Subject: Embroidery machine for our shops

Hello,

We run shops that put names and logos on clothing while the customer waits. We want our own single-head embroidery machine on its own stand, with ten colours threaded at once. We need 200 a year. We own the machines, and our two travelling fitters repair them, so wear parts should come from catalogues where possible, and routine ones must come off with hand tools, without taking the frame apart.

It sews finished polo shirts, sweatshirts and bags, with no seam opened. Hoop and garment weigh up to 2.5 kg, and the hoop must travel 450 mm sideways and 400 mm front to back. Speed is 1,200 stitches a minute for stitches up to 3 mm; longer ones, up to 12.7 mm, may run slower. It must change between any two colours within 2 s, cut the thread itself and stop when a thread breaks. It works eight hours a day, six days a week, indoors, with lint about.

It must take the DBxK5 needles, L bobbins and 5,000 m cones that we stock, and carry hoops at the 360 mm arm spacing we use now. Bobbins are changed without tools.

The machine has to roll through a 1,000 mm doorway. In use, with the hoop at its extremes, it may take 1.2 m in width and 1.4 m in depth. It may weigh 200 kg and stand 1.65 m high, with the sewing surface no higher than 850 mm. The shops have single-phase 230 V sockets.

Our staff aren't machinists: no moving drive part may be within reach while it runs. It needs an emergency stop to EN 60204-1, and must not restart by itself after a stop or a power cut.

We can pay up to 5,500 euro a machine.

Regards,
Equipment purchasing

---

**What a 3 mm stitch at 1,200 a minute asks**

One stitch takes 50 ms, and the hoop may move only while the needle is out of the cloth, about half of that. Moving 3 mm in 25 ms needs 4 × 0.003 / 0.025² = 19 m/s². That sizes the hoop drive. The finished shirt sizes the frame: it must hang round the sewing point, so the lower works sit in a slender arm with free space below and beside it.

x runs to the right and y to the back, from the working needle.

**Frame, needles and hook: the options**

| Choice | Option | At the brief's limits | Result |
|---|---|---|---|
| Frame | One overhanging head casting | Reaches about 650 mm forward, over the hoop beam's sweep | Loses: one very large casting |
| | Bridge on two beams | The hoop drive needs both 60 × 60 channels anyway | Chosen |
| Ten needles | Flat case that slides | 9 × 8.8 = 79 mm on a linear guide; the lock's play reaches the needle in full | Loses |
| | Turret | 9 × 14° = 126° on two ball bearings; locked at radius 61, needles at 36, so the play shrinks to 0.6 | Chosen |
| Hook drive | Its own servo | After a power cut the two can part, and the needle hits the hook | Loses, also on price |
| | Belt from the upper shaft | 32 to 16 teeth keep the timing | Chosen |

The X beam hangs under the channels and sweeps from y = 130 to 620, 25 mm short of the columns. That gap can crush a hand, and the beam's hangers close right up on the rubber stops behind them, so before release pressure-sensitive strips on the columns must cut the drives, and covers must keep fingers off the stops. The strips' thickness within the 25 mm, their wiring into the stop and the form of the stops' covers have to be worked out, and how far the beam runs on against the strips has to be tested. A 60 mm square tube from bridge to rear post encloses the upper shaft and stiffens the frame.

**Fifty millimetres of needle stroke**

A parked needle's tip stands 34.5 mm above the plate, so the hoop arms, 26 mm above it at their highest, pass below. A crank of 25 mm radius takes the tip 15.5 mm below the plate's top, to the hook. The driver runs on the turret's central rod and its sprung jaw takes only the front needle bar. For a jump a solenoid opens the jaw at top centre, and the driver goes down empty.

A cam rocks the front take-up lever. Its eye travels 2 × 37 × sin 42° = 50 mm, which gives about 100 mm of thread.

The turret base sits at the rod's lower end, below its bearing. Alone, it would let the turret rock, so two 8 mm posts tie the needle guide to the lever carrier near the upper bearing.

**Force against motor, axis by axis**

Moving masses are estimates: beam 4.9 kg, carriage 1.5 kg, hoop and garment 2.5 kg.

| Axis | Needed | Available |
|---|---|---|
| X | 4.0 kg × 19.2 m/s² = 77 N | 95 N rated, 190 N peak |
| Y | 8.9 kg × 19.2 m/s² = 171 N | 280 N rated, 420 N peak |
| Upper shaft | Needle drive, about 0.1 kg: ½ × 0.1 × (0.025 × 126)² = 0.5 N m; cam and hook come on top | 1.27 × 2 = 2.5 N m rated |
| Turret | About 2 kg at 50 mm, to 120°/s in 0.1 s: 0.1 N m | 1.2 N m rated |

At 400 mm/s and 19 m/s² a 12.7 mm stitch takes 12.7 / 400 + 400 / 19,000 = 53 ms of needle-up time, so it sews at about 570 a minute.

The Y slides have the hardest place. At peak force with the carriage at one end, one slide takes 28 N m from carriage and hoop (4 kg × 47 m/s² × 0.15 m), 15 from half the beam and 9 from weight hanging forward: about 52 N m in pitch. The long carriage bears 57.8. An aluminium beam keeps this down.

**A bobbin behind two thumb screws**

The hook cover is slotted at two knurled screws and pulls off forwards. The finger that holds the hook's basket is a bridge, so the bobbin case comes out under it. A stepper swings the knife through a long link, which leaves the arm's nose slim. A picker holds the thread for the cut, and a wiper draws the tail out of the cloth.

**What 200 a year allows**

| Pieces | Material | Process | What it asks |
|---|---|---|---|
| Stand, body | Mild steel S235 | Sawn and laser-cut, welded | Seats of head, hook arm and Y rails milled 1 mm deep after welding |
| Head arm, hook arm | Cast iron | Sand casting, milling | Draft, 2 mm of stock |
| X beam, hangers | Aluminium 6063-T6 | Extrusion | One section each, drilled in jigs |
| Turret base, needle guide | Aluminium 6061-T6 | Milling | Reachable from few sides |
| Driver, slider, connecting rod | Aluminium 7075-T6 | Milling | Low moving mass |
| Needle bars | 16MnCr5 | Turned, case-hardened, ground | Grinding stock |
| Presser feet, take-up levers | C45 | Laser-cut, feet also bent, hardened | Flat blanks |
| Knives | Tool steel O1 | Laser-cut, hardened, ground | Simple ground faces |
| Guard segments | ABS | Moulding | 2,000 a year; radial sides give draft |
| Tension and screen cases | ABS V0 | Moulding | 1° draft |
| Hoop rings | PA12 | Powder sintering | No mould for each hoop size |
| Most covers | Steel DC01 | Laser, bend | Plain bends |

The price decides for catalogue motors, rails and belts, and keeps large castings to two.

**Bought parts, wires and the stop**

The shafts' ball bearings are 6002, 6900, 688 and 608. The hook, servo, steppers, drives and 36 V supply are bought too. A Hall switch behind each thread's wheel reports a break.

No wire goes onto the turret. The X motor's cable and home-switch lead hang in a flexible conduit between the right channel and the beam; head cables pass through the bridge. The stop button drops a contactor that cuts the servo drive and the motors' 36 V. It stays out until reset, and sewing needs a new start at the panel.

**Building and repairing it**

The frame is welded, milled and set on rubber pads. Y drive and X beam follow. The head is built on the bench and hung on two dowels and four M8 screws. The hook arm is then shimmed to the needle, and the hook is timed once the main belts are on.

The main belts lie behind one rear guard. The hand wheel behind it has a screwed cover, which only the fitters take off, with the plug out.

The Y motor's endless belt needs the cross shaft drawn out to the left, through openings in the channels. Retaining compound would tie the shaft to its bearings, so it slides in them, and two screwed collars hold it. With its covers off, the Y belts slack and the set screws loose, it comes out by hand.

**Check against the brief**

The model doesn't yet include the changes called for in this text: its hoop arms have only a flange that ends 19 mm short of their bar, the bar, carriage plate and X beam floor aren't stiffened, and it lacks the pressure-sensitive strips, the wider-set stops and their covers, and the hood with its interlock.

| Target | Verdict |
|---|---|
| Ten colours; travel 450 × 400 mm | Colours met: ten needles. The travel has nothing to spare: the rubber stops touch at its ends, so build tolerances can take it below, and the stops must be set further apart |
| 1,200 a minute at 3 mm; 12.7 mm slower | To be tested; friction, the rotor and the weight of stiffer hoop arms, bar and carriage plate must fit in X's spare 18 N or its peak |
| 2.5 kg | **Missed**, as the hoop sags: see below. To be tested: X's drive has little to spare, and the Y slides are near their limit in pitch, with X's side force on top |
| Colour change in 2 s | 126° / 120°/s + 0.1 s for the ramps = 1.15 s plus unlocking; to be tested |
| Finished shirts, sweatshirts, bags | They hang round a hook arm 58 mm wide as far as y = 400; the smallest bags have to be tried on it |
| Trimming, thread-break stop, duty with lint about | To be tested |
| Needles, L bobbins, cones, 360 mm arms | Met: 1.7 mm bores for 1.62 mm shanks, a hook for L bobbins, pins 80 mm apart for 50 mm cones, arms at 360 mm. Older hoops need our latch tabs; the buyer must say whether they may be refitted |
| Bobbin without tools | Met: knurled screws, and a 22 mm case under a 24 mm arch |
| 1,000 mm doorway | Met: 906 mm, carriage centred, on castors |
| 1.2 × 1.4 m in use | Met with the supplied hoop: 1,010 × 1,199 mm; a larger frame may reach 201 mm further forward |
| 1.65 m high; surface at 850 mm | Met: 1,464 and 769 mm |
| 200 kg | About 175 kg, estimated; to be weighed |
| 230 V socket | Met: about 500 W |
| Drive parts out of reach | **Missed**: the crank's lowest 12 mm, the cam's lower edge, the connecting rod and the needle driver can be reached from the side, behind the turret, which swings where a longer guard would stand. Before release, a clear, interlocked hood round the turret's whole swing must shut off all four; the hood's lower edge and the shaft's run-down have to be tested. The beam can also crush a hand at the columns and the stops until they have their strips and covers. The cross shaft and the hand wheel would turn in the open, so screwed covers shut them in |
| EN 60204-1, no restart | Provided for; to be tested |
| Repairs with hand tools | Met for the main belts, knives, hook and the Y motor's belt, as collars hold the cross shaft and no compound does; its sliding fit has to be tested for wear. Shaft bearings need a press; the buyer must say whether they count as routine |
| Wear parts from catalogues | Belts, bearings, hook and needles are; knives, presser feet and needle bars are made to drawing, and whether catalogue ones can replace them has to be worked out |
| 5,500 euro | Not costed; parts and labour must be summed before release. Welded bridge, single servo, catalogue drives and sintered hoops serve it |

Open points and other trade-offs:

- At the full 2.5 kg the hoop sags at least 1.5 mm: 0.7 in its arms and 0.8 from the twist of the 22 × 8 mm bar that carries them. Only 0.2 mm is free under the cloth, so a heavy garment rests on the needle plate. The carriage plate and the X beam's floor bend as well. All four must be stiffened until it hangs free, and X's force and the Y slides' pitch load summed again with the added weight.
- The supplied hoop opens 274 mm; the full travel needs a larger frame.
- The cam ring sits on two dowels, and some cams may need fitting by hand.
- The driver's guide pin is a light press fit and relies on retaining compound.
- The two moulded cases have sharp inside corners, and 200 a year carries their moulds slowly.

design.py (build123d, millimetres) builds the pieces and their assembly, and ends with product, the parts list, where each made piece names the folder of its shop programs. Its other words: bodies: what moves as one, the first standing still; joins: how the copies of a body hold; joints: a tree, each at 0 in the pose drawn; stops: copies that meet at the end of a range; loops: pins that close a linkage; couples: gears, screws, belts and cables; followers: pushed along until they touch; springs: their two ends; cables: drawn only; order: each copy with the way it comes from, and how far; show: about six seconds of the product at work; bends: pressed aside as the other moves; yearly: how many are made in a year; spec: the ratings, loads, sizes and flows of such a product; drives: what moves each axis; tools: tool points with their payload. Part 1 of 8:

FILE: design.py
"""Single-head embroidery machine with a ten-needle turret head, on its stand.

The working needle stands at x = 0, y = 0. Pieces of the turret are drawn with the turret's axis at
their origin and its middle toward -y; pieces of one needle with the bar's axis at their origin.
"""

from contextlib import contextmanager
from functools import cache
from math import acos, asin, atan2, cos, degrees, hypot, pi, radians, sin, sqrt, tan

from build123d import *


UP, DOWN, RIGHT, LEFT, BACK, FRONT = (0, 0, 1), (0, 0, -1), (1, 0, 0), (-1, 0, 0), (0, 1, 0), (0, -1, 0)
SIDES = (-1, 1)
CUT, KEEP = Mode.SUBTRACT, Mode.INTERSECT
PITCH = {2.5: 0.45, 3: 0.5, 4: 0.7, 5: 0.8, 6: 1, 8: 1.25, 12: 1.75}
CLEAR = {2.5: 2.9, 3: 3.4, 4: 4.5, 5: 5.5, 6: 6.6, 8: 9}
SEAT_TIGHT, PIN_TIGHT, LEAD_IN = 0.01, 0.02, 0.5  # pins and drawn cups without a shoulder sit tighter, except in cast iron
FLAT, FLAT_L = 0.5, 6  # each hub's set screw stands in a flat of its shaft
FINE_PITCH = 0.5  # the proximity switches' thread, M5 x 0.5

# Stand
LEG, LEG_WALL, LEG_PLATE = 70, 5, 12
LEG_X, LEG_FOOT, STAND_TOP = 220, 95, 503
DEPTH = 725  # front of the stand to the back of the columns; the beam stops 25 short of them
LEG_YS = (LEG / 2, DEPTH - LEG / 2)
RAIL_H, RAIL_WALL, LOW_RAIL_Z = 40, 6, 125
CROSS_W, CROSS_H, CROSS_Z, CROSS_T, CROSS_SCREW = 490, 74, 389, 4, 24
SHELF_Y, SHELF_D, SHELF_T, SHELF_SCREW = 335, 210, 3, 50
CASTOR_YS, CASTOR_HOLE, CASTOR_H, CASTOR_WHEEL = (155, DEPTH - 155), 23, 88, 60  # the pedals swing clear of the feet
PAD_X, PAD_YS, PAD_D, PAD_H = 225, (50, 595), 50, 15

# Welded body
COLUMN, COLUMN_X, COLUMN_Y = 80, 240, DEPTH - 40
BASE_Z, BASE_H, BASE_FRONT, CAP_T = STAND_TOP + PAD_H, 40, 30, 3
CENTRE_W, COLUMN_WALL, TOP_BEAM_WALL, BASE_WALL = 160, 8, 6, 6
TOP_BEAM_Z, TOP_BEAM_H = 825, 60
HOUSING, HOUSING_WALL, HOUSING_X, HOUSING_TOP = 60, 5, 208, 945
BRIDGE, BRIDGE_WALL, BRIDGE_W, BRIDGE_Y = 120, 8, 550, 150
BRIDGE_TOP = HOUSING_TOP + BRIDGE
SPINE, SPINE_WALL, POST_T, GUSSET_LAP = 60, 6, 10, 16
CAST_STOCK = 2
SEAT = 1  # the seats of head, hook arm and Y rails are milled so deep after welding
HEAD_BACK = BRIDGE_Y + SEAT

# Main drive
SHAFT_Z, SHAFT_D, SHAFT_Y = 1005, 15, (75.5, DEPTH + 85)
HOOK_Z, HOOK_SHAFT_D, HOOK_SHAFT_Y = 747.8, 8, (12, DEPTH + 60)  # a belt of 635 joins the two shafts
SERVO_X, SERVO_BOLT = 98.7, 24.75  # a belt of 350; 60 flange with its holes on a circle of 70
DRIVE_PULLEY_Y, HOOK_PULLEY_Y = DEPTH + 1, DEPTH + 32
GUARD_Y, GUARD_X, GUARD_Z = DEPTH + 65, (-45, 141), (716, 1050)
GUARD_POSTS = ((125, 925), (-33, 925), (40, 790))
WHEEL_POSTS, WHEEL_POST_L, WHEEL_COVER = ((-33, 33), (33, -33)), 30, 42  # from the upper shaft; they leave the way to the wheel's set screw free
HOUSING_BOLT_R, POST_SLOT, BELT_SET = 20, 7.2, 2  # the motors slide so far each way to set their belts
JOCKEY_Z, JOCKEY_SLOT, JOCKEY_D, JOCKEY_W, JOCKEY_POST = 925, (24, 12), 24, 17, 41.3

# Head
TURRET_Y, NEEDLES, STEP, WORKING = 36, 10, 14, 5
HEAD_W, HEAD_FRONT, HEAD_BOLTS = 54, 95, [(x, z) for x in (-36, 36) for z in (-36, 36)]
HEAD_PINS, HEAD_SEAT_W = (-36, 36), 57
LUG_LOW, LUG_TOP, LUG_W, LUG_FRONT = (866, 878), (1111, 1127), 32, 10
ROD_D, ROD_Z = 10, (843, 1144)
CRANK_R, CRANK_Y, CRANK_T, CON_ROD, CON_ROD_Y = 25, 75.5, 9.5, 78, 69.1
CRANK_ANGLE, HOOK_CATCH = 135, 201  # after top centre; both shafts turn anticlockwise as the operator sees them
CAM_Y, CAM_T, CAM_R, CAM_BASE, ROLLER_D = 94, 15, 44, 20, 8
CAM_TRACK, CAM_HUB, CAST_OFF = 6, (13, 8), 285  # the lever starts up as the loop passes the bobbin
CHEEK_Z, CHEEK_SCREW, CHEEK_T, TAIL_REACH = 1038, 7, 7, 32
FRONT_BEARING_Y, ZERO_SENSOR_Y = 110, 105
PLATE_TOP, PLATE_T = 769, 3

# One needle, as parked
BAR_D, BAR_Z, BAR_L = 4.96, 831, 215
CLAMP_H, NEEDLE_IN, NEEDLE_L = 5, 11, 38.5  # needle DBxK5: shank 1.62, 38.5 long
DOG_Z, DOG_H, DOG_W, DOG_PIN, TONGUE_Z = 938, 12, 7.4, 6.5, 945
FOOT_Z, FOOT_T, FOOT_DROP, FOOT_W, FOOT_EYE_W, FOOT_BORE = 800, 0.8, 29, 7, 8, 5.2
CUSHION_T, BUMPER_D, BUMPER_TONGUE, BUMPER_H, BAR_BUSH = 2, 8.2, (3.8, 6.5), 3, (5, 7, 14)
BASE_DISC, NOTCH_DISC, GUIDE = (841, 860), (860, 864), (952, 966)
FOOT_EYE_Z = BASE_DISC[1] + CUSHION_T + FOOT_DROP
DISC_R, TURRET_POST = 64, (51, -11)
COVER_R, COVER_Z, EAR_X, EAR_Z = 63, (876, 971), 68, 927
CARRIER_R, CARRIER_T, SEGMENT_R, SEGMENT_Z, SEGMENT_SCREW = 59, 3, 86, 1017, 28
MID_GUIDE_Z, CAP_Z, CAP_R, TOP_GUIDE_Z, TOP_GUIDE_POST = 979, (1101, 1109), 62, 1119, (55, 63)
CARRIER_POST_D, CARRIER_POST_R, CARRIER_POST_SINK = 8, 51, 4.2
SHIELD_R, SHIELD_Z, SHIELD_SCREWS, SHIELD_X, SHIELD_Y = 61, (1051, 1082), (1057, 1083), 68, 22
LEVER_R, LEVER_Z, LEVER_T, LEVER_TAIL, LEVER_SWING, LEVER_EYE = 40, 1072, 2, 12, 42, 37  # the eye travels 50, which gives 100 of thread
FORK, FORK_SLOT, EYELET_HOLE = 8, (2.2, 8.5), 4.2
CAM_LIFT = 2 * LEVER_TAIL * sin(radians(LEVER_SWING))
# A thread runs from the top guide down its segment's window, round the check spring, up to the lever's eye, and down through the window,
# the middle and lower guides and the needle clamp's eye
GUIDE_R, GUIDE_RIM, LOWER_GUIDE_Z = 66.5, 70.5, 847.5
WINDOW_D, WINDOW_OUT, CHECK_AT, CHECK_OUT = 11, 11.5, (4, -14), 17.5

# Jump and wiper
DRIVER_PIN_Y, DRIVER_PIN_L, ROD_BEARING = 16.5, 100, (6, 10, 6)  # the pin keeps the driver from turning; needle bearing HK0606
JAW_PIVOT, JAW_W, JAW_OPEN, JAW_SPRING_Y, JAW_SPRING_Z = (-27, -17.2), 5, 18, -16.5, (-19.5, -9)
JUMP_Y, JUMP_SHELF, JUMP_STROKE, JUMP_GAP = -15, 984, 3, 0.3
WIPER_AT, WIPER_REST, WIPER_SWING, WIPER_REACH, WIPER_Z, WIPER_T = (-40, 128), 12, 15, 134, (797, 834), 1.5

# Colour change and lock
GEAR_TEETH, PINION_TEETH, MITRE_TEETH, GEAR_FACE, GEAR_HUB, BACKLASH = 48, 32, 20, 8, 9, 0.08
COLOUR_Y = TURRET_Y + (GEAR_TEETH + PINION_TEETH) / 2
MITRE_BACK = 20
COLOUR_Z = LUG_TOP[1] + GEAR_HUB + GEAR_FACE + MITRE_BACK
COLOUR_FACE_Y, COLOUR_BOLT, COLOUR_FEET = 102, 9.9, ((-29, 125), (29, 125))
HOOD_Y, HOOD_TOP, HOOD_SCREWS = (LUG_FRONT - 2, 98), 1179, ((-24, 1119), (24, 1119))
LOCK_AT, LOCK_BEARING, LOCK_LIFT, LOCK_SEAT_Y = (40, 128), 2 * STEP, 3, 140
HOME_SENSOR_R = 54

# Hook arm and trimmer
SHIM_T, ARM_BOLT_HOLE = 3, 10  # the arm is set to the needle by 1 each way
ARM_Y, ARM_TOP, ARM_FLOOR, ARM_BOTTOM, ARM_W, ARM_WIDE = (22, DEPTH - COLUMN + SEAT - SHIM_T), 764.5, 724, 716, 28, 42
ARM_BOLTS = [(x, z) for x in (-53, 53) for z in (727, 753)]
ARM_COVER_SCREWS = [(side * x, y) for side in SIDES for x, y in ((24.5, 90), (24.5, 360), (38.5, 590))]
NOSE_END, NOSE_TOP, BRACKET_FLOOR, MID_BLOCK_Y, LINK_Z = 54, 756, 761.5, 320, 762.2
HOOK_COVER_SCREW, ARM_DRAINS = (36, 746), [(0, y) for y in (80, 200, 400, 490)]
BRACKET_SCREWS, PLATE_SCREWS = ((-21, 30), (21, 30)), [(x, y) for x in (-22.5, 22.5) for y in (-13, 45)]
KNIFE_AT, KNIFE_MOTOR_Y, KNIFE_ARM, KNIFE_SWING, KNIFE_Z, KNIFE_T = (-11, 32), 560, 22, 35, 764.5, 1.45
KNIFE_SENSOR, KNIFE_CATCH, BARB = (17, KNIFE_MOTOR_Y - 7, 758), 270, (-26, 1.2)  # the knife goes out while the hook spreads the loop
LEAF_X, LEAF_Y, LEAF_ROOT, LEAF_T, LEAF_SET, LEAF_SCREWS = (-27, -13), (-6, 23), 11.5, 0.5, 1.5, ((-23, 14.5), (-23, 20.5))  # the fixed knife presses with about 6 N
BOBBIN_CASE_R, NOTCH_W, FINGER_D, FINGER_R = 11, 3.2, 2.4, 13.3  # the thread has 0.8 between finger and notch
PICKER_AT, PICKER_D, PICKER_L, PICKER_Y, PICKER_STROKE, MID_BLOCK_SEAT = (-11, 732), 13, 30, -8, 2.8, 722.5

# Hoop drive
X_TRAVEL, Y_TRAVEL, HOOP_X, Y_AHEAD = 450, 400, -24, 140
BEAM_L, BEAM_Y, BEAM_Z, BEAM_WALL = 816, (270, 360), (772, 830), 5
X_RAIL_L, X_RAIL_Y, X_SPREAD, X_RAIL_SCREWS = 600, 290, 50, (-280, -200, -120, -40, 80, 160, 240, 280)
Y_RAIL_L, Y_RAIL_Y, Y_RAIL_SCREWS = 470, 400, (180, 220, 300, 380, 460, 540, 620)
Y_CEILING = HOUSING_TOP - HOUSING_WALL + SEAT
SLIDE_H, SLIDE_L, SLIDE_HOLES = 16, 42, [(u, v) for u in (-10, 10) for v in (-12.5, 12.5)]  # miniature rail 15
LONG_SLIDE_L, LONG_SLIDE_HOLES = 58.8, [(u, v) for u in (-12.5, 12.5) for v in (-12.5, 12.5)]  # its long carriage bears 57.8 N m in pitch
BELT_IN, BELT_OUT = 9.17, 10.4  # GT3 3M belt on 20 teeth
X_PLATE_Z = BEAM_Z[0] + BEAM_WALL + SLIDE_H
X_BELT_Y, X_BELT_Z, X_BELT_C = 340.5, X_PLATE_Z + BELT_IN, 730.5
HANGER_Y, HANGER_L, HANGER_FLANGE, HANGER_SCREWS = 340, 50, 8, ((-40, -12), (-40, 12))
HANGER_TOP = Y_CEILING - SLIDE_H
Y_BELT_X, Y_BELT_Z, Y_IDLER_Y, CROSS_SHAFT_Y = 217.5, HANGER_TOP - HANGER_FLANGE - BELT_OUT, 165, DEPTH - 35
Y_MOTOR_X, Y_MOTOR_RISE, NEMA23, NEMA17 = -60, 72, 23.57, 15.5
CLAMP_SCREW, BUFFER_L, BELT_SQUEEZE, CLAMP_SERVICE_X = 8.5, 6, 0.3, 120
BELT_CLAMP, TOOTH_GROOVE, TOOTH_PLACES = (36, 5), (11.5, 2, 1.2), [3 * k - 16.5 for k in range(12)]  # six GT3 3M teeth of each belt end
IDLER_GAP, IDLER_PIN_L, TAKE_UP_HOLE, TAKE_UP_WASHER, HOUSING_CAP_T = 14.2, 26, 8, 3, 3  # each idler is drawn up by 2 either way, then clamped
X_JACK_SCREWS, X_FORK_WEB = (-8, 8), (-26, -14.5)
Y_GUARD_X, Y_GUARD_SCREWS = -31, ((11, -18), (11, 14))
CAP_SCREW = (197, 908)
COVER_SCREW_XS, COVER_SCREW_Y, BEAM_PORTS = (-380, -120, 120, 380), 313.5, ((340, 827), (317, 776.5))
BAR_Y, CARRIAGE_BAR, CARRIAGE_SCREWS = 256, (560, 22, 8), (-55, 0, 55)
ARM_SPACING, ARM_HOLE_PITCH, HOOP_ARM_T = 360, 36, 3
HOOP_Y, HOOP, HOOP_CORNER, CLOTH_T = 20, 288, 55, 0.5
HOOP_PIN_Y, HOOP_CATCH_Y, CLIP_T = HOOP_Y + 41, HOOP_Y - 34, 0.8
HOOP_ARM_Z = X_PLATE_Z - CARRIAGE_BAR[2]
HOOP_Z = PLATE_TOP + 0.2 + CLOTH_T
TAB_SCREWS, CLIP_SCREWS = ((138, -28), (138, 28)), (88, 100)

# Tension box, in its own frame: x across, y up its face, z out of it
BOX_W, BOX_H, BOX_D, BOX_LEAN, BOX_AT = 196, 174, 35, 10, (0, -32, 1163)
THREAD_PITCH, WHEEL_V, PRE_V = 18, 119, 142
THREAD_XS = [(k - (NEEDLES - 1) / 2) * THREAD_PITCH for k in range(NEEDLES)]
TENSIONERS = [(x + 3, 32 if k % 2 else 76) for k, x in enumerate(THREAD_XS)]
FACE_SCREWS = [(x, v) for x in (-88, 88) for v in (13, 95)]
STRIPS, LAMP_AT, SWITCH_AT = ((54, 54), (44, 12)), (-17, 95), (5, 95)
BOX_BACK_SCREWS = [(x, v) for x in (-72, 72) for v in (91, 160)]
DRAFT, CASE_WALL, NIPPLE_Z, LEDGE_V = 1, 3, 6, (166, 168.6)
SENSOR_BOARD, SENSOR_BOARD_HOLES, SENSOR_BOARD_Z = (184, 44), [(x, v) for x in (-86, 0, 86) for v in (-12,)], -20
HOOD_TOP_SCREWS, BOX_BACK_T = [(x, y) for x in (-24, 24) for y in (62, 88)], 3

# Thread stand
DECK_Y, DECK_W, DECK_T, DECK_SCREWS = (185, 400), 510, 6, [(x, 250) for x in (-180, -60, 60, 180)]
CONES = [(-110 + 82 * k, 215) for k in range(4)] + [(-82 + 82 * k, 290) for k in range(3)] + [(-55 + 82 * k, 365) for k in range(3)]
RACK_Z, RACK_BAR, RACK_W, RACK_Y, RACK_BARS, RACK_PITCH = 1437, 20, 500, (37, 387), (85, 187, 268, 377), 26.6
RACK_WALL, RACK_BAR_WALL, BRACE = 2, 1.5, (25, 12)
RACK_POST_X, RACK_POST_YS, RACK_POST_D, BRACE_Z = 235, (230, 345), 12, 1349
RACK_XS = [(k - (NEEDLES - 1) / 2) * RACK_PITCH for k in range(NEEDLES)]
RACK_LOOPS, RACK_SCREWS = [(x - 8, 2.5) for x in RACK_XS], ((-237, 5), (237, 5))  # on top of the front bar, from its face

# Screen, in its own frame like the tension box
SCREEN_W, SCREEN_H, SCREEN_D, SCREEN_LEAN, SCREEN_AT = 255, 196, 28, 27, (364, 100, 1046)
GLASS, GLASS_V, BUTTONS = (243, 160), 110, ((40, 16), (84, 16))
PICTURE, MODULE = (217, 136), (229, 149)  # a 10.1 inch panel, 16:10
SCREEN_SCREWS = [(side * x, v) for side in SIDES for x, v in ((117.5, 11), (120.3, 178))]
SWIVEL_SCREWS = [(x, v) for x in (-18, 18) for v in (76, 98)]
SCREEN_ARM_Z, SCREEN_ARM_Y, SWIVEL_Y, SCREEN_ARM_SCREWS = 1058, (172, 282), 195, ((190, 1022), (240, 1022))
STOP_AT, STOP_SCREW, STOP_FOOT_SCREWS = (358, 260, 1158), 30, ((296, 248), (296, 272))  # the button stands level with the screen's top edge

# Covers and electrics
LEFT_BOX_X, LEFT_BOX_Z, LEFT_BOX_Y, LEFT_BOX_ENDS = (-278, -104), (966, 1051), 90, (-258, -110)
END_T, END_PORT = 8, 32
HEAD_BOARD, HEAD_BOARD_AT, HEAD_BOARD_HOLES = (120, 64), (-184, 1008.5), [(x, y) for x in (-55, 55) for y in (-27, 27)]
SIDE_COVER_X, SIDE_COVER_Y, SIDE_COVER_Z, SIDE_COVER_POSTS = 104.5, 99, (889, 1033), ((132, 975), (132, 1022))
CASE_W, CASE_H, CASE_D, CASE_Z, CASE_T = 550, 200, 110, 585, 2
LID_TOP, LID_LAP = 198, 16  # the lid is a hood, with room for the servo drive's leads to bend
CASE_SCREWS = [(x, z) for x in (-262, 218) for z in (-10, 75)]
LID_SCREWS = (-200, 0, 200)
MAIN_BOARD, MAIN_BOARD_X, MAIN_BOARD_HOLES = (140, 110), 45, [(x, y) for x in (-65, 65) for y in (-50, 50)]
SUPPLY_Z, DRIVE_Z, STEP_Z = 30, 150, 52  # heights of the units' cases
SUPPLY_X, SERVO_DRIVE_X, STEP_DRIVE_XS, UNIT_SCREW, SERVO_SCREW = -140, 247, (140, 190), 67, 86
MAIN_SOCKETS = {name: (x, -46) for name, x in (("head", -49), ("panel", -31), ("trimmer", -14), ("knife", 4), ("zero", 19), ("x home", 34), ("y home", 49))}
MAIN_SOCKETS |= {name: (x, 46) for name, x in (("supply", -48), ("fan", -35), ("picker", -23), ("servo", 0), ("y drive", 25), ("x drive", 46))}
HEAD_SOCKETS = {name: (x, 24) for name, x in (("tension", -38), ("lock switch", -20), ("lock", -5), ("colour", 14), ("bus", 36))} | {"jump": (8, -27), "wiper": (22, -27), "turret home": (41, -26)}
HALL_OFFSET = 2  # each Hall switch lies off its wheel's axis, where the magnet's poles pass
SENSOR_SOCKETS = {"head": (-55, -14), "lamp": (-20, -16), "switch": (14, -16)}
GLAND_HOLE, GLAND_Y, GLAND_L, FAN_AT, INLET_AT = 25, 72, 26, (-50, 62), (58, 72)
GLANDS = {  # each gland's place, and the diameter and place of each cable in its seal
    -160: {"y motor": (8, 3, 0), "earth": (2.5, -5, 0)},
    -110: {"head": (6, 2, 0), "y home": (3, -5, 3), "picker": (3, -5, -3)},
    130: {"panel": (5, 3.5, 0), "stop": (5, -3.5, 0)},
    165: {"servo": (8, 4.5, 1.5), "zero": (3, -4, 4.5), "trimmer": (5, -4.5, -2.5), "knife": (3, 2, -6)},
    200: {"x motor": (10, 3, 0), "x home": (3, -6, 0)},
}


def polar(r, angle):
    """A place on the turret: the angle runs from its front toward +x."""
    return r * sin(radians(angle)), -r * cos(radians(angle))


def take_up_lift(angle):
    """The slider's lift at a shaft angle: the lever waits at the top, pays out slowly and pulls up fast."""
    angle %= 360
    share = 0 if angle < 40 else (angle - 40) / (CAST_OFF - 40) if angle < CAST_OFF else (360 - angle) / (360 - CAST_OFF)
    return CAM_LIFT * (1 - cos(pi * share)) / 2


NEEDLE_ANGLES = [(k - (NEEDLES - 1) / 2) * STEP for k in range(NEEDLES)]
CRANK_PIN = (-CRANK_R * sin(radians(CRANK_ANGLE)), SHAFT_Z + CRANK_R * cos(radians(CRANK_ANGLE)))
WRIST_TOP = SHAFT_Z + CRANK_R - CON_ROD
WRIST_Z = CRANK_PIN[1] - sqrt(CON_ROD**2 - CRANK_PIN[0] ** 2)
NEEDLE_DROP = WRIST_TOP - WRIST_Z
LIFT = take_up_lift(CRANK_ANGLE)
LEVER_DROP = LEVER_SWING + degrees(asin((LIFT - CAM_LIFT / 2) / LEVER_TAIL))
KNIFE_TAIL = polar(KNIFE_ARM, 90 - KNIFE_SWING / 2)


# ---------------------------------------------------------------- sketches and features


def at(point, z=UP, x=None):
    """A place whose z axis points along z."""
    return Location(Plane(origin=point, z_dir=z, x_dir=x or (BACK if abs(tuple(z)[0]) > 0.99 else RIGHT if abs(tuple(z)[0]) < 1e-9 else None)))


def outline(points):
    """A face within straight lines; a third number rounds that corner."""
    corners, runs = [Vector(p[0], p[1]) for p in points], []
    for k, corner in enumerate(corners):
        before, after = (corners[k - 1] - corner).normalized(), (corners[(k + 1) % len(corners)] - corner).normalized()
        r, half = (points[k][2] if len(points[k]) > 2 else 0), radians(before.get_angle(after)) / 2
        runs.append([corner + before * r / tan(half), corner + (before + after).normalized() * (r / sin(half) - r), corner + after * r / tan(half)] if r else [corner])
    edges = []
    for run, following in zip(runs, runs[1:] + runs[:1]):
        if len(run) == 3:
            edges.append(Edge.make_three_point_arc(*run))
        if (following[0] - run[-1]).length > 1e-5:
            edges.append(Edge.make_line(run[-1], following[0]))
    return Face(Wire(edges))


def rectangle(u, v, r=0):
    """A face between the limits u and v, with corners of radius r."""
    return outline([(u[0], v[0], r), (u[1], v[0], r), (u[1], v[1], r), (u[0], v[1], r)])


def both(half):
    return -half, half


def mirrored(points):
    """The right half of an outline, completed about the vertical."""
    return points + [(-p[0], *p[1:]) for p in reversed(points) if p[0]]


def sector(inner, outer, start, end):
    """A stretch of ring about the turret's axis."""
    arcs = [Edge.make_three_point_arc(*(polar(r, a) for a in (start, (start + end) / 2, end))) for r in (inner, outer)]
    return Face(Wire([*arcs, *(Edge.make_line(polar(inner, a), polar(outer, a)) for a in (start, end))]))


def folded(path, t, r=None):
    """The section of a bent sheet, which lies to the left of the path; a third number is that bend's inside radius."""
    points, near, far = [Vector(p[0], p[1]) for p in path], [], []
    for k, point in enumerate(points):
        ways = [(b - a).normalized() for a, b in zip(points[max(k - 1, 0) : k + 1], points[max(k - 1, 0) + 1 : k + 2])]
        first, last = Vector(-ways[0].Y, ways[0].X), Vector(-ways[-1].Y, ways[-1].X)
        other, turn = point + (first + last) * (t / (1 + first.dot(last))), ways[0].cross(ways[-1]).Z
        inside = path[k][2] if len(path[k]) > 2 else r or t
        near.append((point.X, point.Y, (inside + t * (turn > 0)) * (abs(turn) > 1e-9)))
        far.append((other.X, other.Y, (inside + t * (turn < 0)) * (abs(turn) > 1e-9)))
    return outline(near + far[::-1])


def along_x(sketch, x, mode=Mode.ADD):
    """Extrudes a sketch in (y, z) between the limits x."""
    extrude(Plane.YZ.offset(x[0]) * sketch, x[1] - x[0], dir=RIGHT, mode=mode)


def along_y(sketch, y, mode=Mode.ADD):
    """Extrudes a sketch in (x, z) between the limits y."""
    extrude(Plane.XZ.offset(-y[0]) * sketch, y[1] - y[0], dir=BACK, mode=mode)


def along_z(sketch, z, mode=Mode.ADD):
    """Extrudes a sketch in (x, y) between the limits z."""
    extrude(Plane.XY.offset(z[0]) * sketch, z[1] - z[0], dir=UP, mode=mode)


def block(x, y, z, r=0, mode=Mode.ADD):
    along_z(rectangle(x, y, r), z, mode)


def bosses(points, way, d, length, mode=Mode.ADD):
    with Locations(*[at(point, way) for point in points]):
        Cylinder(d / 2, length, align=(Align.CENTER, Align.CENTER, Align.MIN), mode=mode)


def holes(points, way, d, depth):
    bosses(points, way, d, depth, CUT)


def slots(points, way, along, d, travel, depth):
    """Each lets a round of diameter d move so far to either side."""
    for point in points:
        extrude(at(point, way, along) * rectangle(both(travel + d / 2), both(d / 2), d / 2 - 0.01), depth, dir=way, mode=CUT)


def countersinks(points, way, m):
    """For ISO 10642 heads."""
    with Locations(*[at(point, way) for point in points]):
        Cone(1.12 * m + 0.05, CLEAR[m] / 2, 1.12 * m + 0.05 - CLEAR[m] / 2, align=(Align.CENTER, Align.CENTER, Align.MIN), mode=CUT)


def bearing_seat(point, way, d, depth):
    """Bored M7, with a lead-in."""
    holes([point], way, d - SEAT_TIGHT, depth)
    with Locations(at(point, way)):
        Cone((d - SEAT_TIGHT) / 2 + LEAD_IN, (d - SEAT_TIGHT) / 2, LEAD_IN, align=(Align.CENTER, Align.CENTER, Align.MIN), mode=CUT)


def turned(profile, mode=Mode.ADD):
    """Revolves a profile in (radius, z) about z."""
    revolve(Plane.XZ * outline(profile), Axis.Z, mode=mode)


def rod(d, length, edge=0.5):
    turned([(0, 0), (d / 2 - edge, 0), (d / 2, edge), (d / 2, length - edge), (d / 2 - edge, length), (0, length)])


def flats(d, places):
    """On a shaft along z; each place is (the way it looks, the height of its set screw)."""
    for way, z in places:
        extrude(at((way[0] * (d / 2 - FLAT), way[1] * (d / 2 - FLAT), z), way, UP) * rectangle(both(FLAT_L / 2), both(d / 2)), FLAT, dir=way, mode=CUT)


def tube(w, h, wall, length):
    """Rectangular steel tube along z."""
    block(both(w / 2), both(h / 2), (0, length), 1.5 * wall)
    block(both(w / 2 - wall), both(h / 2 - wall), (0, length), 0.5 * wall, CUT)


def tray(x, y, depth, t):
    """A sheet on z = 0 with four flanges bent up, and open corners."""
    along_x(folded([(y[0], depth), (y[0], 0), (y[1], 0), (y[1], depth)], t), (x[0] + 2.5 * t, x[1] - 2.5 * t))
    along_y(folded([(x[0], depth), (x[0], 0), (x[1], 0), (x[1], depth)], t), (y[0] + 2.5 * t, y[1] - 2.5 * t))


def on(points, z=0):
    return [(x, y, z) for x, y in points]


def square(half, centre=(0, 0)):
    return [(centre[0] + u, centre[1] + v) for u in both(half) for v in both(half)]


def involute(teeth, backlash, steps=5):
    """One flank of a tooth of module 1, as (radius, angle from the tooth's middle)."""
    base, root, tip = teeth / 2 * cos(radians(20)), teeth / 2 - 1.25, teeth / 2 + 1
    unroll = lambda r: tan(acos(min(base / r, 1))) - acos(min(base / r, 1))
    return [(r, (pi / 2 - backlash) / teeth + unroll(teeth / 2) - unroll(r)) for r in (root + (tip - root) * k / (steps - 1) for k in range(steps))]


def spur_teeth(teeth):
    """The outline of a spur gear of module 1, with a tooth on +x."""
    flank, edges = involute(teeth, BACKLASH), []
    spot = lambda k, r, a: Vector(r * cos(2 * pi * k / teeth + a), r * sin(2 * pi * k / teeth + a))
    for k in range(teeth):
        rise, fall = [spot(k, r, -a) for r, a in flank], [spot(k, r, a) for r, a in flank[::-1]]
        edges += [Edge.make_spline(rise), Edge.make_line(rise[-1], fall[0]), Edge.make_spline(fall), Edge.make_line(fall[-1], spot(k + 1, flank[0][0], -flank[0][1]))]
    return Face(Wire(edges))


# ---------------------------------------------------------------- stand


def make_leg():
    with BuildPart() as leg:
        tube(LEG, LEG, LEG_WALL, STAND_TOP - LEG_FOOT - 2 * LEG_PLATE)
        holes([(0, -LEG / 2, CROSS_Z + z - LEG_FOOT - LEG_PLATE) for z in both(CROSS_SCREW)], BACK, 5, LEG_WALL)
    return leg.part


def make_foot_plate():
    with BuildPart() as plate:
        block(both(LEG / 2), both(LEG / 2), (0, LEG_PLATE), 1.5 * LEG_WALL)
        holes([(0, 0, 0)], UP, 12, LEG_PLATE)
    return plate.part


def make_leg_cap():
    with BuildPart() as cap:
        block(both(LEG / 2), both(LEG / 2), (0, LEG_PLATE), 1.5 * LEG_WALL)
        holes([(PAD_X - LEG_X, PAD_YS[0] - LEG_YS[0], 0)], UP, 6, LEG_PLATE)
    return cap.part


def make_top_rail():
    with BuildPart() as rail:
        tube(LEG, RAIL_H, RAIL_WALL, DEPTH - 2 * LEG)
        holes([(x, -RAIL_H / 2, PAD_YS[1] - LEG) for x in both(PAD_X - LEG_X)], BACK, 6, RAIL_WALL)  # either side of the stand
    return rail.part


def make_low_rail():
    with BuildPart() as rail:
        tube(LEG, RAIL_H, RAIL_WALL, DEPTH - 2 * LEG)
        holes([(0, -RAIL_H / 2, SHELF_Y + y - LEG) for y in both(SHELF_SCREW)], BACK, 6, RAIL_WALL)
        holes([(x, -RAIL_H / 2, 120) for x in both(18)], BACK, 10, RAIL_WALL)
        holes([(x, RAIL_H / 2, y - LEG) for centre in CASTOR_YS for x, y in square(CASTOR_HOLE, (0, centre))], FRONT, 6, RAIL_WALL)
    return rail.part


def make_cross_member():
    inner, t = LEG_X - LEG / 2 - 1, CROSS_T
    with BuildPart() as member:
        along_x(folded([(-CROSS_H / 2, 30), (-CROSS_H / 2, 0), (CROSS_H / 2, 0), (CROSS_H / 2, 30)], t), both(inner - t))
        block(both(CROSS_W / 2 - 10), both(CROSS_H / 2 - 2.5 * t), (0, t))
        for side in SIDES:  # ears that lie on the legs
            along_z(outline([(side * inner, -CROSS_H / 2), (side * CROSS_W / 2, -CROSS_H / 2, 6), (side * CROSS_W / 2, CROSS_H / 2, 6), (side * inner, CROSS_H / 2)]), (0, t))
        holes([(x, y, 0) for x in both(LEG_X) for y in both(CROSS_SCREW)], UP, 6.5, t)
    return member.part


def make_shelf():
    inner, t = LEG_X - LEG / 2 - 2, SHELF_T
    with BuildPart() as shelf:
        along_x(folded([(SHELF_D / 2, -22), (SHELF_D / 2, t), (-SHELF_D / 2, t), (-SHELF_D / 2, -22)], t), both(inner))
        block(both(LEG_X + 28), both(SHELF_D / 2 - 3 * t), (0, t), 4)
        holes([(x, y, 0) for x in both(LEG_X) for y in both(SHELF_SCREW)], UP, 7, t)
    return shelf.part


def make_rubber_pad():
    with BuildPart() as pad:
        bosses([(0, 0, 0)], UP, PAD_D, PAD_H)
        holes([(0, 0, 0)], UP, 11, PAD_H)
    return pad.part


# ---------------------------------------------------------------- welded body


def base_rail(side):
    """Its y points down."""
    x = side * (PAD_X - COLUMN_X)
    with BuildPart() as rail:
        tube(COLUMN, BASE_H, BASE_WALL, DEPTH - BASE_FRONT - 2 * CAP_T)
        holes([(x, BASE_H / 2, y - BASE_FRONT - CAP_T) for y in PAD_YS], FRONT, CLEAR[6], BASE_WALL)
        holes([(x, -BASE_H / 2, y - BASE_FRONT - CAP_T) for y in PAD_YS], BACK, 12, BASE_WALL)  # for those screws and their key
    return rail.part


def make_left_base_rail():
    return base_rail(-1)


def make_right_base_rail():
    return base_rail(1)


def make_base_cap():
    with BuildPart() as cap:
        block(both(COLUMN / 2), both(BASE_H / 2), (0, CAP_T), 1.5 * BASE_WALL)
        holes([(x, 0, 0) for x in both(24)], UP, 7, CAP_T)  # vents
    return cap.part


def make_base_beam():
    with BuildPart() as beam:
        tube(COLUMN, BASE_H, BASE_WALL, 2 * COLUMN_X - COLUMN)
        holes([(0, BASE_H / 2, 60)], FRONT, 6, BASE_WALL)  # vent
    return beam.part


def make_column():
    foot = BASE_Z + BASE_H
    with BuildPart() as column:
        tube(COLUMN, COLUMN, COLUMN_WALL, TOP_BEAM_Z - foot)
        holes([(side * (CASE_SCREWS[-1][0] - COLUMN_X), COLUMN / 2, CASE_Z + z - foot) for side in SIDES for _, z in CASE_SCREWS[:2]], FRONT, 6, COLUMN_WALL)
    return column.part


def hook_housing_screws():
    return [polar(HOUSING_BOLT_R, a) for a in (60, 180, 300)]


ARM_SEAT_Z, COLUMN_TOOLING_Z = (ARM_BOTTOM - 5, ARM_TOP + 3), (40, 120)


def make_centre_column():
    foot = BASE_Z + BASE_H
    with BuildPart() as column:
        tube(CENTRE_W, COLUMN, COLUMN_WALL, TOP_BEAM_Z - foot)
        block(both(CENTRE_W / 2), (-COLUMN / 2, SEAT - COLUMN / 2), [z - foot for z in ARM_SEAT_Z], mode=CUT)
        holes([(0, -COLUMN / 2, HOOK_Z - foot)], BACK, 14, COLUMN)
        holes([(0, -COLUMN / 2, z) for z in COLUMN_TOOLING_Z], BACK, 6, COLUMN)  # it is screwed down here for milling
        holes([(x, -COLUMN / 2, z - foot) for x, z in ARM_BOLTS], BACK, ARM_BOLT_HOLE, COLUMN_WALL)
        holes([(x, COLUMN / 2, z - foot) for x, z in ARM_BOLTS], FRONT, 18, COLUMN_WALL)  # for those screws and their key
        holes([(x, COLUMN / 2, HOOK_Z - z - foot) for x, z in hook_housing_screws()], FRONT, 5, COLUMN_WALL)
        holes([(x, COLUMN / 2, z - foot) for x, z in GUARD_POSTS[2:]], FRONT, 4, COLUMN_WALL)
    return column.part


Y_MOTOR_FEET = [(Y_MOTOR_X - 20, CROSS_SHAFT_Y + y) for y in both(18)]
BUFFER_X = HOUSING_X - 6  # in line with the hanger's web


def make_top_beam():
    half = COLUMN_X + COLUMN / 2 - CAP_T
    with BuildPart() as beam:
        tube(COLUMN, TOP_BEAM_H, TOP_BEAM_WALL, 2 * half)
        holes([(-COLUMN / 2, 0, half + x) for x in both(BUFFER_X)], RIGHT, 4, TOP_BEAM_WALL)
        holes([(COLUMN / 2, 0, half + FRAME_EARTH_X)], LEFT, 4, TOP_BEAM_WALL)  # earth screw, on bare metal
        holes([(CROSS_SHAFT_Y + y - COLUMN_Y, TOP_BEAM_H / 2, half + Y_GUARD_X + x) for x, y in Y_GUARD_SCREWS], FRONT, 4, TOP_BEAM_WALL)
        holes([(y - COLUMN_Y, TOP_BEAM_H / 2, half + x) for x, y in Y_MOTOR_FEET], FRONT, 5, TOP_BEAM_WALL)
        holes([(CROSS_SHAFT_Y + SHAFT_COVER_SCREW_Y - COLUMN_Y, TOP_BEAM_H / 2, half + x) for _, _, spots in SHAFT_COVERS.values() for x in spots], FRONT, 4, TOP_BEAM_WALL)
    return beam.part


def make_gusset():  # laps the centre column and the top beam, and shuts the belt guard's open side
    with BuildPart() as gusset:
        block((-GUSSET_LAP, GUARD_X[1] + 2 - CENTRE_W / 2), (GUARD_Z[0] - 2 - TOP_BEAM_Z, GUSSET_LAP), (0, CAP_T), 2)
    return gusset.part


def make_top_beam_cap():
    with BuildPart() as cap:
        block(both(COLUMN / 2), both(TOP_BEAM_H / 2), (0, CAP_T), 1.5 * TOP_BEAM_WALL)
    return cap.part


IDLER_BLOCK_SCREWS = ((BRIDGE_Y + 12, 895), (BRIDGE_Y + 12, 917))
CROSS_BEARING_SCREWS = ((-17, 0), (17, 0))
Y_HOME = (12, HANGER_Y + Y_TRAVEL - Y_AHEAD + 14)  # sees the left slide's steel body 8 before its rear stop
CONDUIT_D, CONDUIT_FOOT, CONDUIT_START, CONDUIT_END = 18, 18, (212, 510), (300, 818)  # its clips on the right housing and on the beam's back


STRIP_T, STRIP_END, STRIP_SCREWS, STRIP_SCREW_Z = 1.5, DEPTH - COLUMN - 2, (-210, 0, 210), 7
STRIP_MIDS = {"Inner": 406, "Outer": 398}
REAR_CAP_SCREWS = ((-15, -16), (-15, 16))


def rail_seat(side):
    """The limits of a Y rail's seat in x and y; the rail lies against its inner edge."""
    return sorted((-side * 7.5, side * 9.5)), [Y_RAIL_Y - BRIDGE_Y + y for y in both(Y_RAIL_L / 2 + 8)]


def y_housing(side):
    """A channel, open below, along y from its front end; its origin is on top."""
    inner = -side * HOUSING / 2
    with BuildPart() as housing:
        block(both(HOUSING / 2), (0, DEPTH - BRIDGE_Y), (-HOUSING, 0))
        block(both(HOUSING / 2 - HOUSING_WALL), (0, DEPTH - BRIDGE_Y), (-HOUSING, -HOUSING_WALL), mode=CUT)
        block(*rail_seat(side), (-HOUSING_WALL, SEAT - HOUSING_WALL), 6.5, CUT)
        holes([(0, y - BRIDGE_Y, 0) for y in Y_RAIL_SCREWS], DOWN, 3, HOUSING_WALL)
        holes([(inner, CROSS_SHAFT_Y - BRIDGE_Y, Y_BELT_Z - HOUSING_TOP)], (side, 0, 0), 14, HOUSING)
        holes([(inner, y - BRIDGE_Y, z - HOUSING_TOP) for y, z in IDLER_BLOCK_SCREWS], (side, 0, 0), TAKE_UP_HOLE, HOUSING_WALL)
        holes([(inner, CROSS_SHAFT_Y + y - BRIDGE_Y, Y_BELT_Z + z - HOUSING_TOP) for y, z in CROSS_BEARING_SCREWS], (side, 0, 0), 4, HOUSING_WALL)
        for wall, mid in zip((-side, side), STRIP_MIDS.values()):
            holes([(wall * HOUSING / 2, mid + y - BRIDGE_Y, STRIP_SCREW_Z - HOUSING) for y in STRIP_SCREWS], (-wall, 0, 0), 4, HOUSING_WALL)
        holes([(-inner, DEPTH + y - BRIDGE_Y, z - HOUSING / 2) for y, z in REAR_CAP_SCREWS], (-side, 0, 0), 4, HOUSING_WALL)
        if side < 0:
            holes([(Y_HOME[0], Y_HOME[1] - BRIDGE_Y, 0)], DOWN, 5, HOUSING_WALL)
        else:
            holes([(CONDUIT_START[0] + CONDUIT_FOOT - HOUSING_X, CONDUIT_START[1] - BRIDGE_Y, 0)], DOWN, 4, HOUSING_WALL)
    return housing.part


def make_left_y_housing():
    return y_housing(-1)


def make_right_y_housing():
    return y_housing(1)


LEFT_BOX_MID = sum(LEFT_BOX_Z) / 2
LEFT_BOX_BOLTS = [(x, LEFT_BOX_MID + z) for x in LEFT_BOX_ENDS for z in both(22)]
BRIDGE_HEAD_CABLE, BRIDGE_PORT = (80, 1008.5), (-50, 172)

def make_bridge():
    """Along z, which is the machine's x; its x is the machine's y."""
    half, mid, face = BRIDGE_W / 2 - BRIDGE_WALL, HOUSING_TOP + BRIDGE / 2, BRIDGE / 2
    front = lambda spots: [(-face, z - mid, half + x) for x, z in spots]
    with BuildPart() as bridge:
        tube(BRIDGE, BRIDGE, BRIDGE_WALL, 2 * half)
        block((-face, SEAT - face), both(face), (half - HEAD_SEAT_W, half + HEAD_SEAT_W), mode=CUT)  # the head's seat
        holes(front([(x, SHAFT_Z) for x in HEAD_PINS]), RIGHT, 6, BRIDGE_WALL)
        holes(front([(0, SHAFT_Z)]), RIGHT, 20, BRIDGE)
        holes(front([(0, SHAFT_Z)]), RIGHT, 25, BRIDGE_WALL)
        holes(front([(x, SHAFT_Z + z) for x, z in HEAD_BOLTS]), RIGHT, CLEAR[8], BRIDGE_WALL)
        holes([(face, SHAFT_Z + z - mid, half + x) for x, z in HEAD_BOLTS], LEFT, 15, BRIDGE_WALL)  # for those screws and their key
        holes(front([(130, 971)]), RIGHT, 6.5, BRIDGE_WALL)
        holes(front([(145, 971)]), RIGHT, 11, BRIDGE_WALL)
        holes(front(LEFT_BOX_BOLTS), RIGHT, 4, BRIDGE_WALL)
        holes(front([(HEAD_BOARD_AT[0] + x, HEAD_BOARD_AT[1] + z) for x, z in HEAD_BOARD_HOLES]), RIGHT, 3, BRIDGE_WALL)
        holes(front([BRIDGE_HEAD_CABLE, (-BRIDGE_HEAD_CABLE[0], BRIDGE_HEAD_CABLE[1])]), RIGHT, 20, BRIDGE)  # cable ways
        holes([(BRIDGE_PORT[1] - BRIDGE_Y - face, face, half + BRIDGE_PORT[0])], FRONT, 14, BRIDGE)  # cable ways
        holes([(y - BRIDGE_Y - face, face, half + x) for x, y in DECK_SCREWS], FRONT, 6, BRIDGE_WALL)
        holes([(y - BRIDGE_Y - face, -face, half + x) for x in both(HOUSING_X) for y in Y_RAIL_SCREWS[:2]], BACK, 4.5, BRIDGE_WALL)  # for the rail screws' tips
    return bridge.part


def make_bridge_cap():
    with BuildPart() as cap:
        block(both(BRIDGE / 2), both(BRIDGE / 2), (0, BRIDGE_WALL), 1.5 * BRIDGE_WALL)
        holes([(y - BRIDGE_Y - BRIDGE / 2, z - HOUSING_TOP - BRIDGE / 2, 0) for y, z in SCREEN_ARM_SCREWS], UP, 6, BRIDGE_WALL)  # the screen goes on either end
    return cap.part


def make_spine():  # encloses the upper shaft
    with BuildPart() as spine:
        tube(SPINE, SPINE, SPINE_WALL, DEPTH - POST_T - BRIDGE_Y - BRIDGE)
    return spine.part


REAR_POST_HOLES = ((0, -70), (SERVO_X, -70))  # hold it down while it is bored


def make_rear_post():
    foot = TOP_BEAM_Z + TOP_BEAM_H - SHAFT_Z
    with BuildPart() as post:
        along_z(outline([(-46, foot), (138, foot), (138, 42, 10), (-46, 42, 10)]), (0, POST_T))
        bearing_seat((0, 0, 0), UP, 32, POST_T)  # bearing 6002
        slots([(SERVO_X, 0, 0)], UP, RIGHT, 51, BELT_SET, POST_T)
        holes(on(REAR_POST_HOLES), UP, 7, POST_T)
        slots(on(square(SERVO_BOLT, (SERVO_X, 0))), UP, RIGHT, POST_SLOT, BELT_SET, POST_T)
        slots([(JOCKEY_SLOT[0], JOCKEY_Z - SHAFT_Z, 0)], UP, RIGHT, POST_SLOT, JOCKEY_SLOT[1], POST_T)
        holes([(x, z - SHAFT_Z, 0) for x, z in GUARD_POSTS[:2]], UP, 4, POST_T)
    return post.part


def housing_strip(wide, mid):
    """Two of them shut a Y housing from below, but for a slot of 9 for the hanger. The origin is on the housing's edge."""
    with BuildPart() as strip:
        along_y(folded([(0, 2 * STRIP_SCREW_Z), (0, -STRIP_T), (-wide, -STRIP_T)], STRIP_T), both(STRIP_END - mid))
        holes([(0, y, STRIP_SCREW_Z) for y in STRIP_SCREWS], RIGHT, CLEAR[4], STRIP_T)
    return strip.part


def make_inner_housing_strip():
    return housing_strip(20, STRIP_MIDS["Inner"])


def make_outer_housing_strip():
    return housing_strip(31, STRIP_MIDS["Outer"])


def make_rear_housing_cap():
    """Covers a Y pulley; its origin is half way up the housing's outer rear edge."""
    with BuildPart() as cap:
        along_z(folded([(-HOUSING, STRIP_T), (0, STRIP_T), (0, -46)], STRIP_T), both(HOUSING / 2 - 2))
        holes([(0, y, z) for y, z in REAR_CAP_SCREWS], RIGHT, CLEAR[4], STRIP_T)
    return cap.part


def make_housing_cap():
    """Its screw draws the idler forward, which tensions the Y belt."""
    with BuildPart() as cap:
        block(both(HOUSING / 2), (-28, 28), (0, HOUSING_CAP_T), 2)
        holes([(CAP_SCREW[0] - HOUSING_X, CAP_SCREW[1] - HOUSING_TOP + 28.5, 0)], UP, CLEAR[5], HOUSING_CAP_T)
    return cap.part


# ---------------------------------------------------------------- hoop drive


HANGER_FOOT = BEAM_Z[1] - HANGER_TOP
HANGER_SECTION = [(-18, 0), (22, 0), (22, -HANGER_FLANGE), (-3, -HANGER_FLANGE, 1), (-3, HANGER_FOOT), (-48, HANGER_FOOT), (-48, HANGER_FOOT + 8), (-8, HANGER_FOOT + 8, 0.8), (-8, -HANGER_FLANGE), (-18, -HANGER_FLANGE)]


def make_hanger():
    """An extrusion along y; its origin is under the middle of the Y carriage."""
    with BuildPart() as hanger:
        along_y(outline(HANGER_SECTION), both(HANGER_L / 2))
        holes([(x, y, 0) for y, x in LONG_SLIDE_HOLES], DOWN, CLEAR[3], HANGER_FLANGE)
        countersinks([(x, y, -HANGER_FLANGE) for y, x in LONG_SLIDE_HOLES], UP, 3)
        holes([(x, y, HANGER_FOOT) for y, x in LONG_SLIDE_HOLES if x < 0], UP, 7, 8)  # for the screws above and their key
        holes([(Y_BELT_X - HOUSING_X + x, 0, 0) for x in both(CLAMP_SCREW)], DOWN, 3, HANGER_FLANGE)
        holes(on(HANGER_SCREWS, HANGER_FOOT), UP, CLEAR[5], 8)
    return hanger.part


def tooth_grooves(places, way, along):
    """The teeth of a belt's two ends lie in them."""
    long, wide, deep = TOOTH_GROOVE
    slots(places, way, along, wide, (long - wide) / 2, deep)


BELT_BED = BELT_CLAMP[1] - (BELT_OUT - BELT_IN) + BELT_SQUEEZE


def belt_clamp_blank():
    long, high = BELT_CLAMP
    with BuildPart() as clamp:
        block(both(CLAMP_SCREW + 3), both(long / 2 + 1), (0, high), 2)
        block(both(TOOTH_GROOVE[0] / 2 + 0.05), both(long / 2 + 1), (BELT_BED, high), mode=CUT)
        holes([(x, 0, 0) for x in both(CLAMP_SCREW)], UP, CLEAR[3], high)
    return clamp.part


def make_belt_clamp():  # holds the two ends of an open belt
    blank = belt_clamp_blank()
    with BuildPart() as clamp:
        add(blank)
        tooth_grooves([(0, y, BELT_BED) for y in TOOTH_PLACES], DOWN, RIGHT)
    return clamp.part


IDLER_BLOCK_X, IDLER_BLOCK_Y = (HOUSING_X - HOUSING / 2 + HOUSING_WALL, 232), (BRIDGE_Y + 3, 172)
BUFFER_Y, BUFFER_Z = HANGER_Y - HANGER_L / 2 - Y_AHEAD - BUFFER_L, 895
REAR_BUFFER_L = DEPTH - COLUMN - (HANGER_Y + HANGER_L / 2 + Y_TRAVEL - Y_AHEAD)


def idler_block(side):
    """A fork that carries the idler's pin at both ends; its origin is in the idler's middle."""
    x, (front, back) = lambda value: side * (value - Y_BELT_X), [y - Y_IDLER_Y for y in IDLER_BLOCK_Y]
    with BuildPart() as part:
        along_y(rectangle(sorted(map(x, IDLER_BLOCK_X)), (-20, 17)), (front, back))
        along_y(rectangle(both(IDLER_GAP / 2), (-14.5, 25), 4.2), (front, back), CUT)
        holes([(x(IDLER_BLOCK_X[1]), 0, 0)], (-side, 0, 0), 5, IDLER_PIN_L + 2)
        holes([(x(IDLER_BLOCK_X[0]), y - Y_IDLER_Y, z - Y_BELT_Z) for y, z in IDLER_BLOCK_SCREWS], (side, 0, 0), 4, 12)
        holes([(x(CAP_SCREW[0]), front, CAP_SCREW[1] - Y_BELT_Z)], BACK, 5, back - front)
        holes([(x(BUFFER_X), back, BUFFER_Z - Y_BELT_Z)], FRONT, 11, IDLER_BLOCK_Y[1] - BUFFER_Y)
        holes([(x(BUFFER_X), back, BUFFER_Z - Y_BELT_Z)], FRONT, 4, 12)
    return part.part


def make_left_idler_block():
    return idler_block(-1)


def make_right_idler_block():
    return idler_block(1)


def make_idler_fork():
    """Slides on the beam's back wall; two screws in the beam's cap draw it out. Its origin is in the X idler's middle."""
    (tail, throat), back = X_FORK_WEB, BEAM_Y[1] - BEAM_WALL - X_BELT_Y
    with BuildPart() as fork:
        block((tail, 8), (-12, back), both(13), 1)
        block((throat, 15), both(IDLER_GAP / 2), both(13), 4.2, CUT)
        holes([(0, -12, 0)], BACK, 5, 12 + back)
        holes([(tail, 0, z) for z in X_JACK_SCREWS], RIGHT, 4, throat - tail)
        holes([((tail + throat) / 2, back, 0)], FRONT, 4, 12)
    return fork.part


CROSS_SHAFT_L = 2 * (Y_BELT_X + 13.5)
COLLAR_AT, COLLAR_NOSE, COLLAR_SCREW = HOUSING_X - HOUSING / 2 - 6, 8.5, 12.5  # the set screw passes the bearing block's screws
COLLAR_FLATS = [CROSS_SHAFT_L / 2 + x for x in both(COLLAR_AT - COLLAR_SCREW)]
CROSS_SHAFT_FLATS = [(RIGHT, z) for z in (3.5, CROSS_SHAFT_L / 2 + Y_MOTOR_X + 8.5, CROSS_SHAFT_L - 3.5, *COLLAR_FLATS)]


def make_cross_shaft():
    with BuildPart() as shaft:
        rod(10, CROSS_SHAFT_L)
        flats(10, CROSS_SHAFT_FLATS)
    return shaft.part


def make_cross_collar():
    """Its nose stands on a bearing's inner ring; two of them hold the cross shaft, which slides in its bearings."""
    end = COLLAR_NOSE + 8
    with BuildPart() as collar:
        turned([(5, 0), (6.7, 0), (6.7, COLLAR_NOSE), (9, COLLAR_NOSE), (9, end), (5, end)])
        holes([(10, 0, COLLAR_SCREW)], LEFT, 4, 6)
    return collar.part


def make_cross_bearing_block():
    with BuildPart() as part:
        block(both(23), both(15), (0, 10), 6)
        holes([(0, 0, 0)], UP, 18, 10)
        bearing_seat((0, 0, 10), DOWN, 22, 6)  # bearing 6900
        holes(on(CROSS_BEARING_SCREWS), UP, CLEAR[4], 10)
    return part.part


def make_y_motor_bracket():
    """Its origin is on the cross shaft, in the motor's face."""
    foot = TOP_BEAM_Z + TOP_BEAM_H - Y_BELT_Z
    with BuildPart() as bracket:
        along_y(folded([(-30, foot), (4, foot), (4, Y_MOTOR_RISE + 32)], 4), both(32))
        slots([(0, 0, Y_MOTOR_RISE)], RIGHT, UP, 39, BELT_SET, 4)
        holes([(0, 0, 0)], RIGHT, 12, 4)
        slots([(0, y, z) for y, z in square(NEMA23, (0, Y_MOTOR_RISE))], RIGHT, UP, CLEAR[4], BELT_SET, 4)
        holes([(x - Y_MOTOR_X, y - CROSS_SHAFT_Y, foot) for x, y in Y_MOTOR_FEET], UP, CLEAR[5], 4)
    return bracket.part


def make_y_belt_guard():
    """Its origin is on the top beam, under the cross shaft; it pulls off to the front."""
    t, shaft, reach = 1.5, Y_BELT_Z - TOP_BEAM_Z - TOP_BEAM_H, Y_MOTOR_X + 4.5 - Y_GUARD_X
    top = shaft + Y_MOTOR_RISE + 34
    with BuildPart() as guard:
        along_y(folded([(reach, top), (-t, top), (-t, 0), (19, 0)], t), (-29, 24))
        along_z(folded([(-t, -20), (-t, -33), (reach, -33)], t), (6, top - 5))
        along_x(rectangle((-7, 40), (shaft - 7, shaft + 7), 6.9), (-3, 1), CUT)
        holes(on(Y_GUARD_SCREWS), UP, CLEAR[4], t)
    return guard.part


# The limits of each cover and of its foot, and its screws; the foot ends short of the bearing's screws, the motor bracket and the belt guard
SHAFT_COVERS = {"Left": ((-167, -63), (-159, -92), (-150, -110)), "Right": ((-30, 167), (-10, 159), (20, 140))}
SHAFT_COVER_SCREW_Y = -21
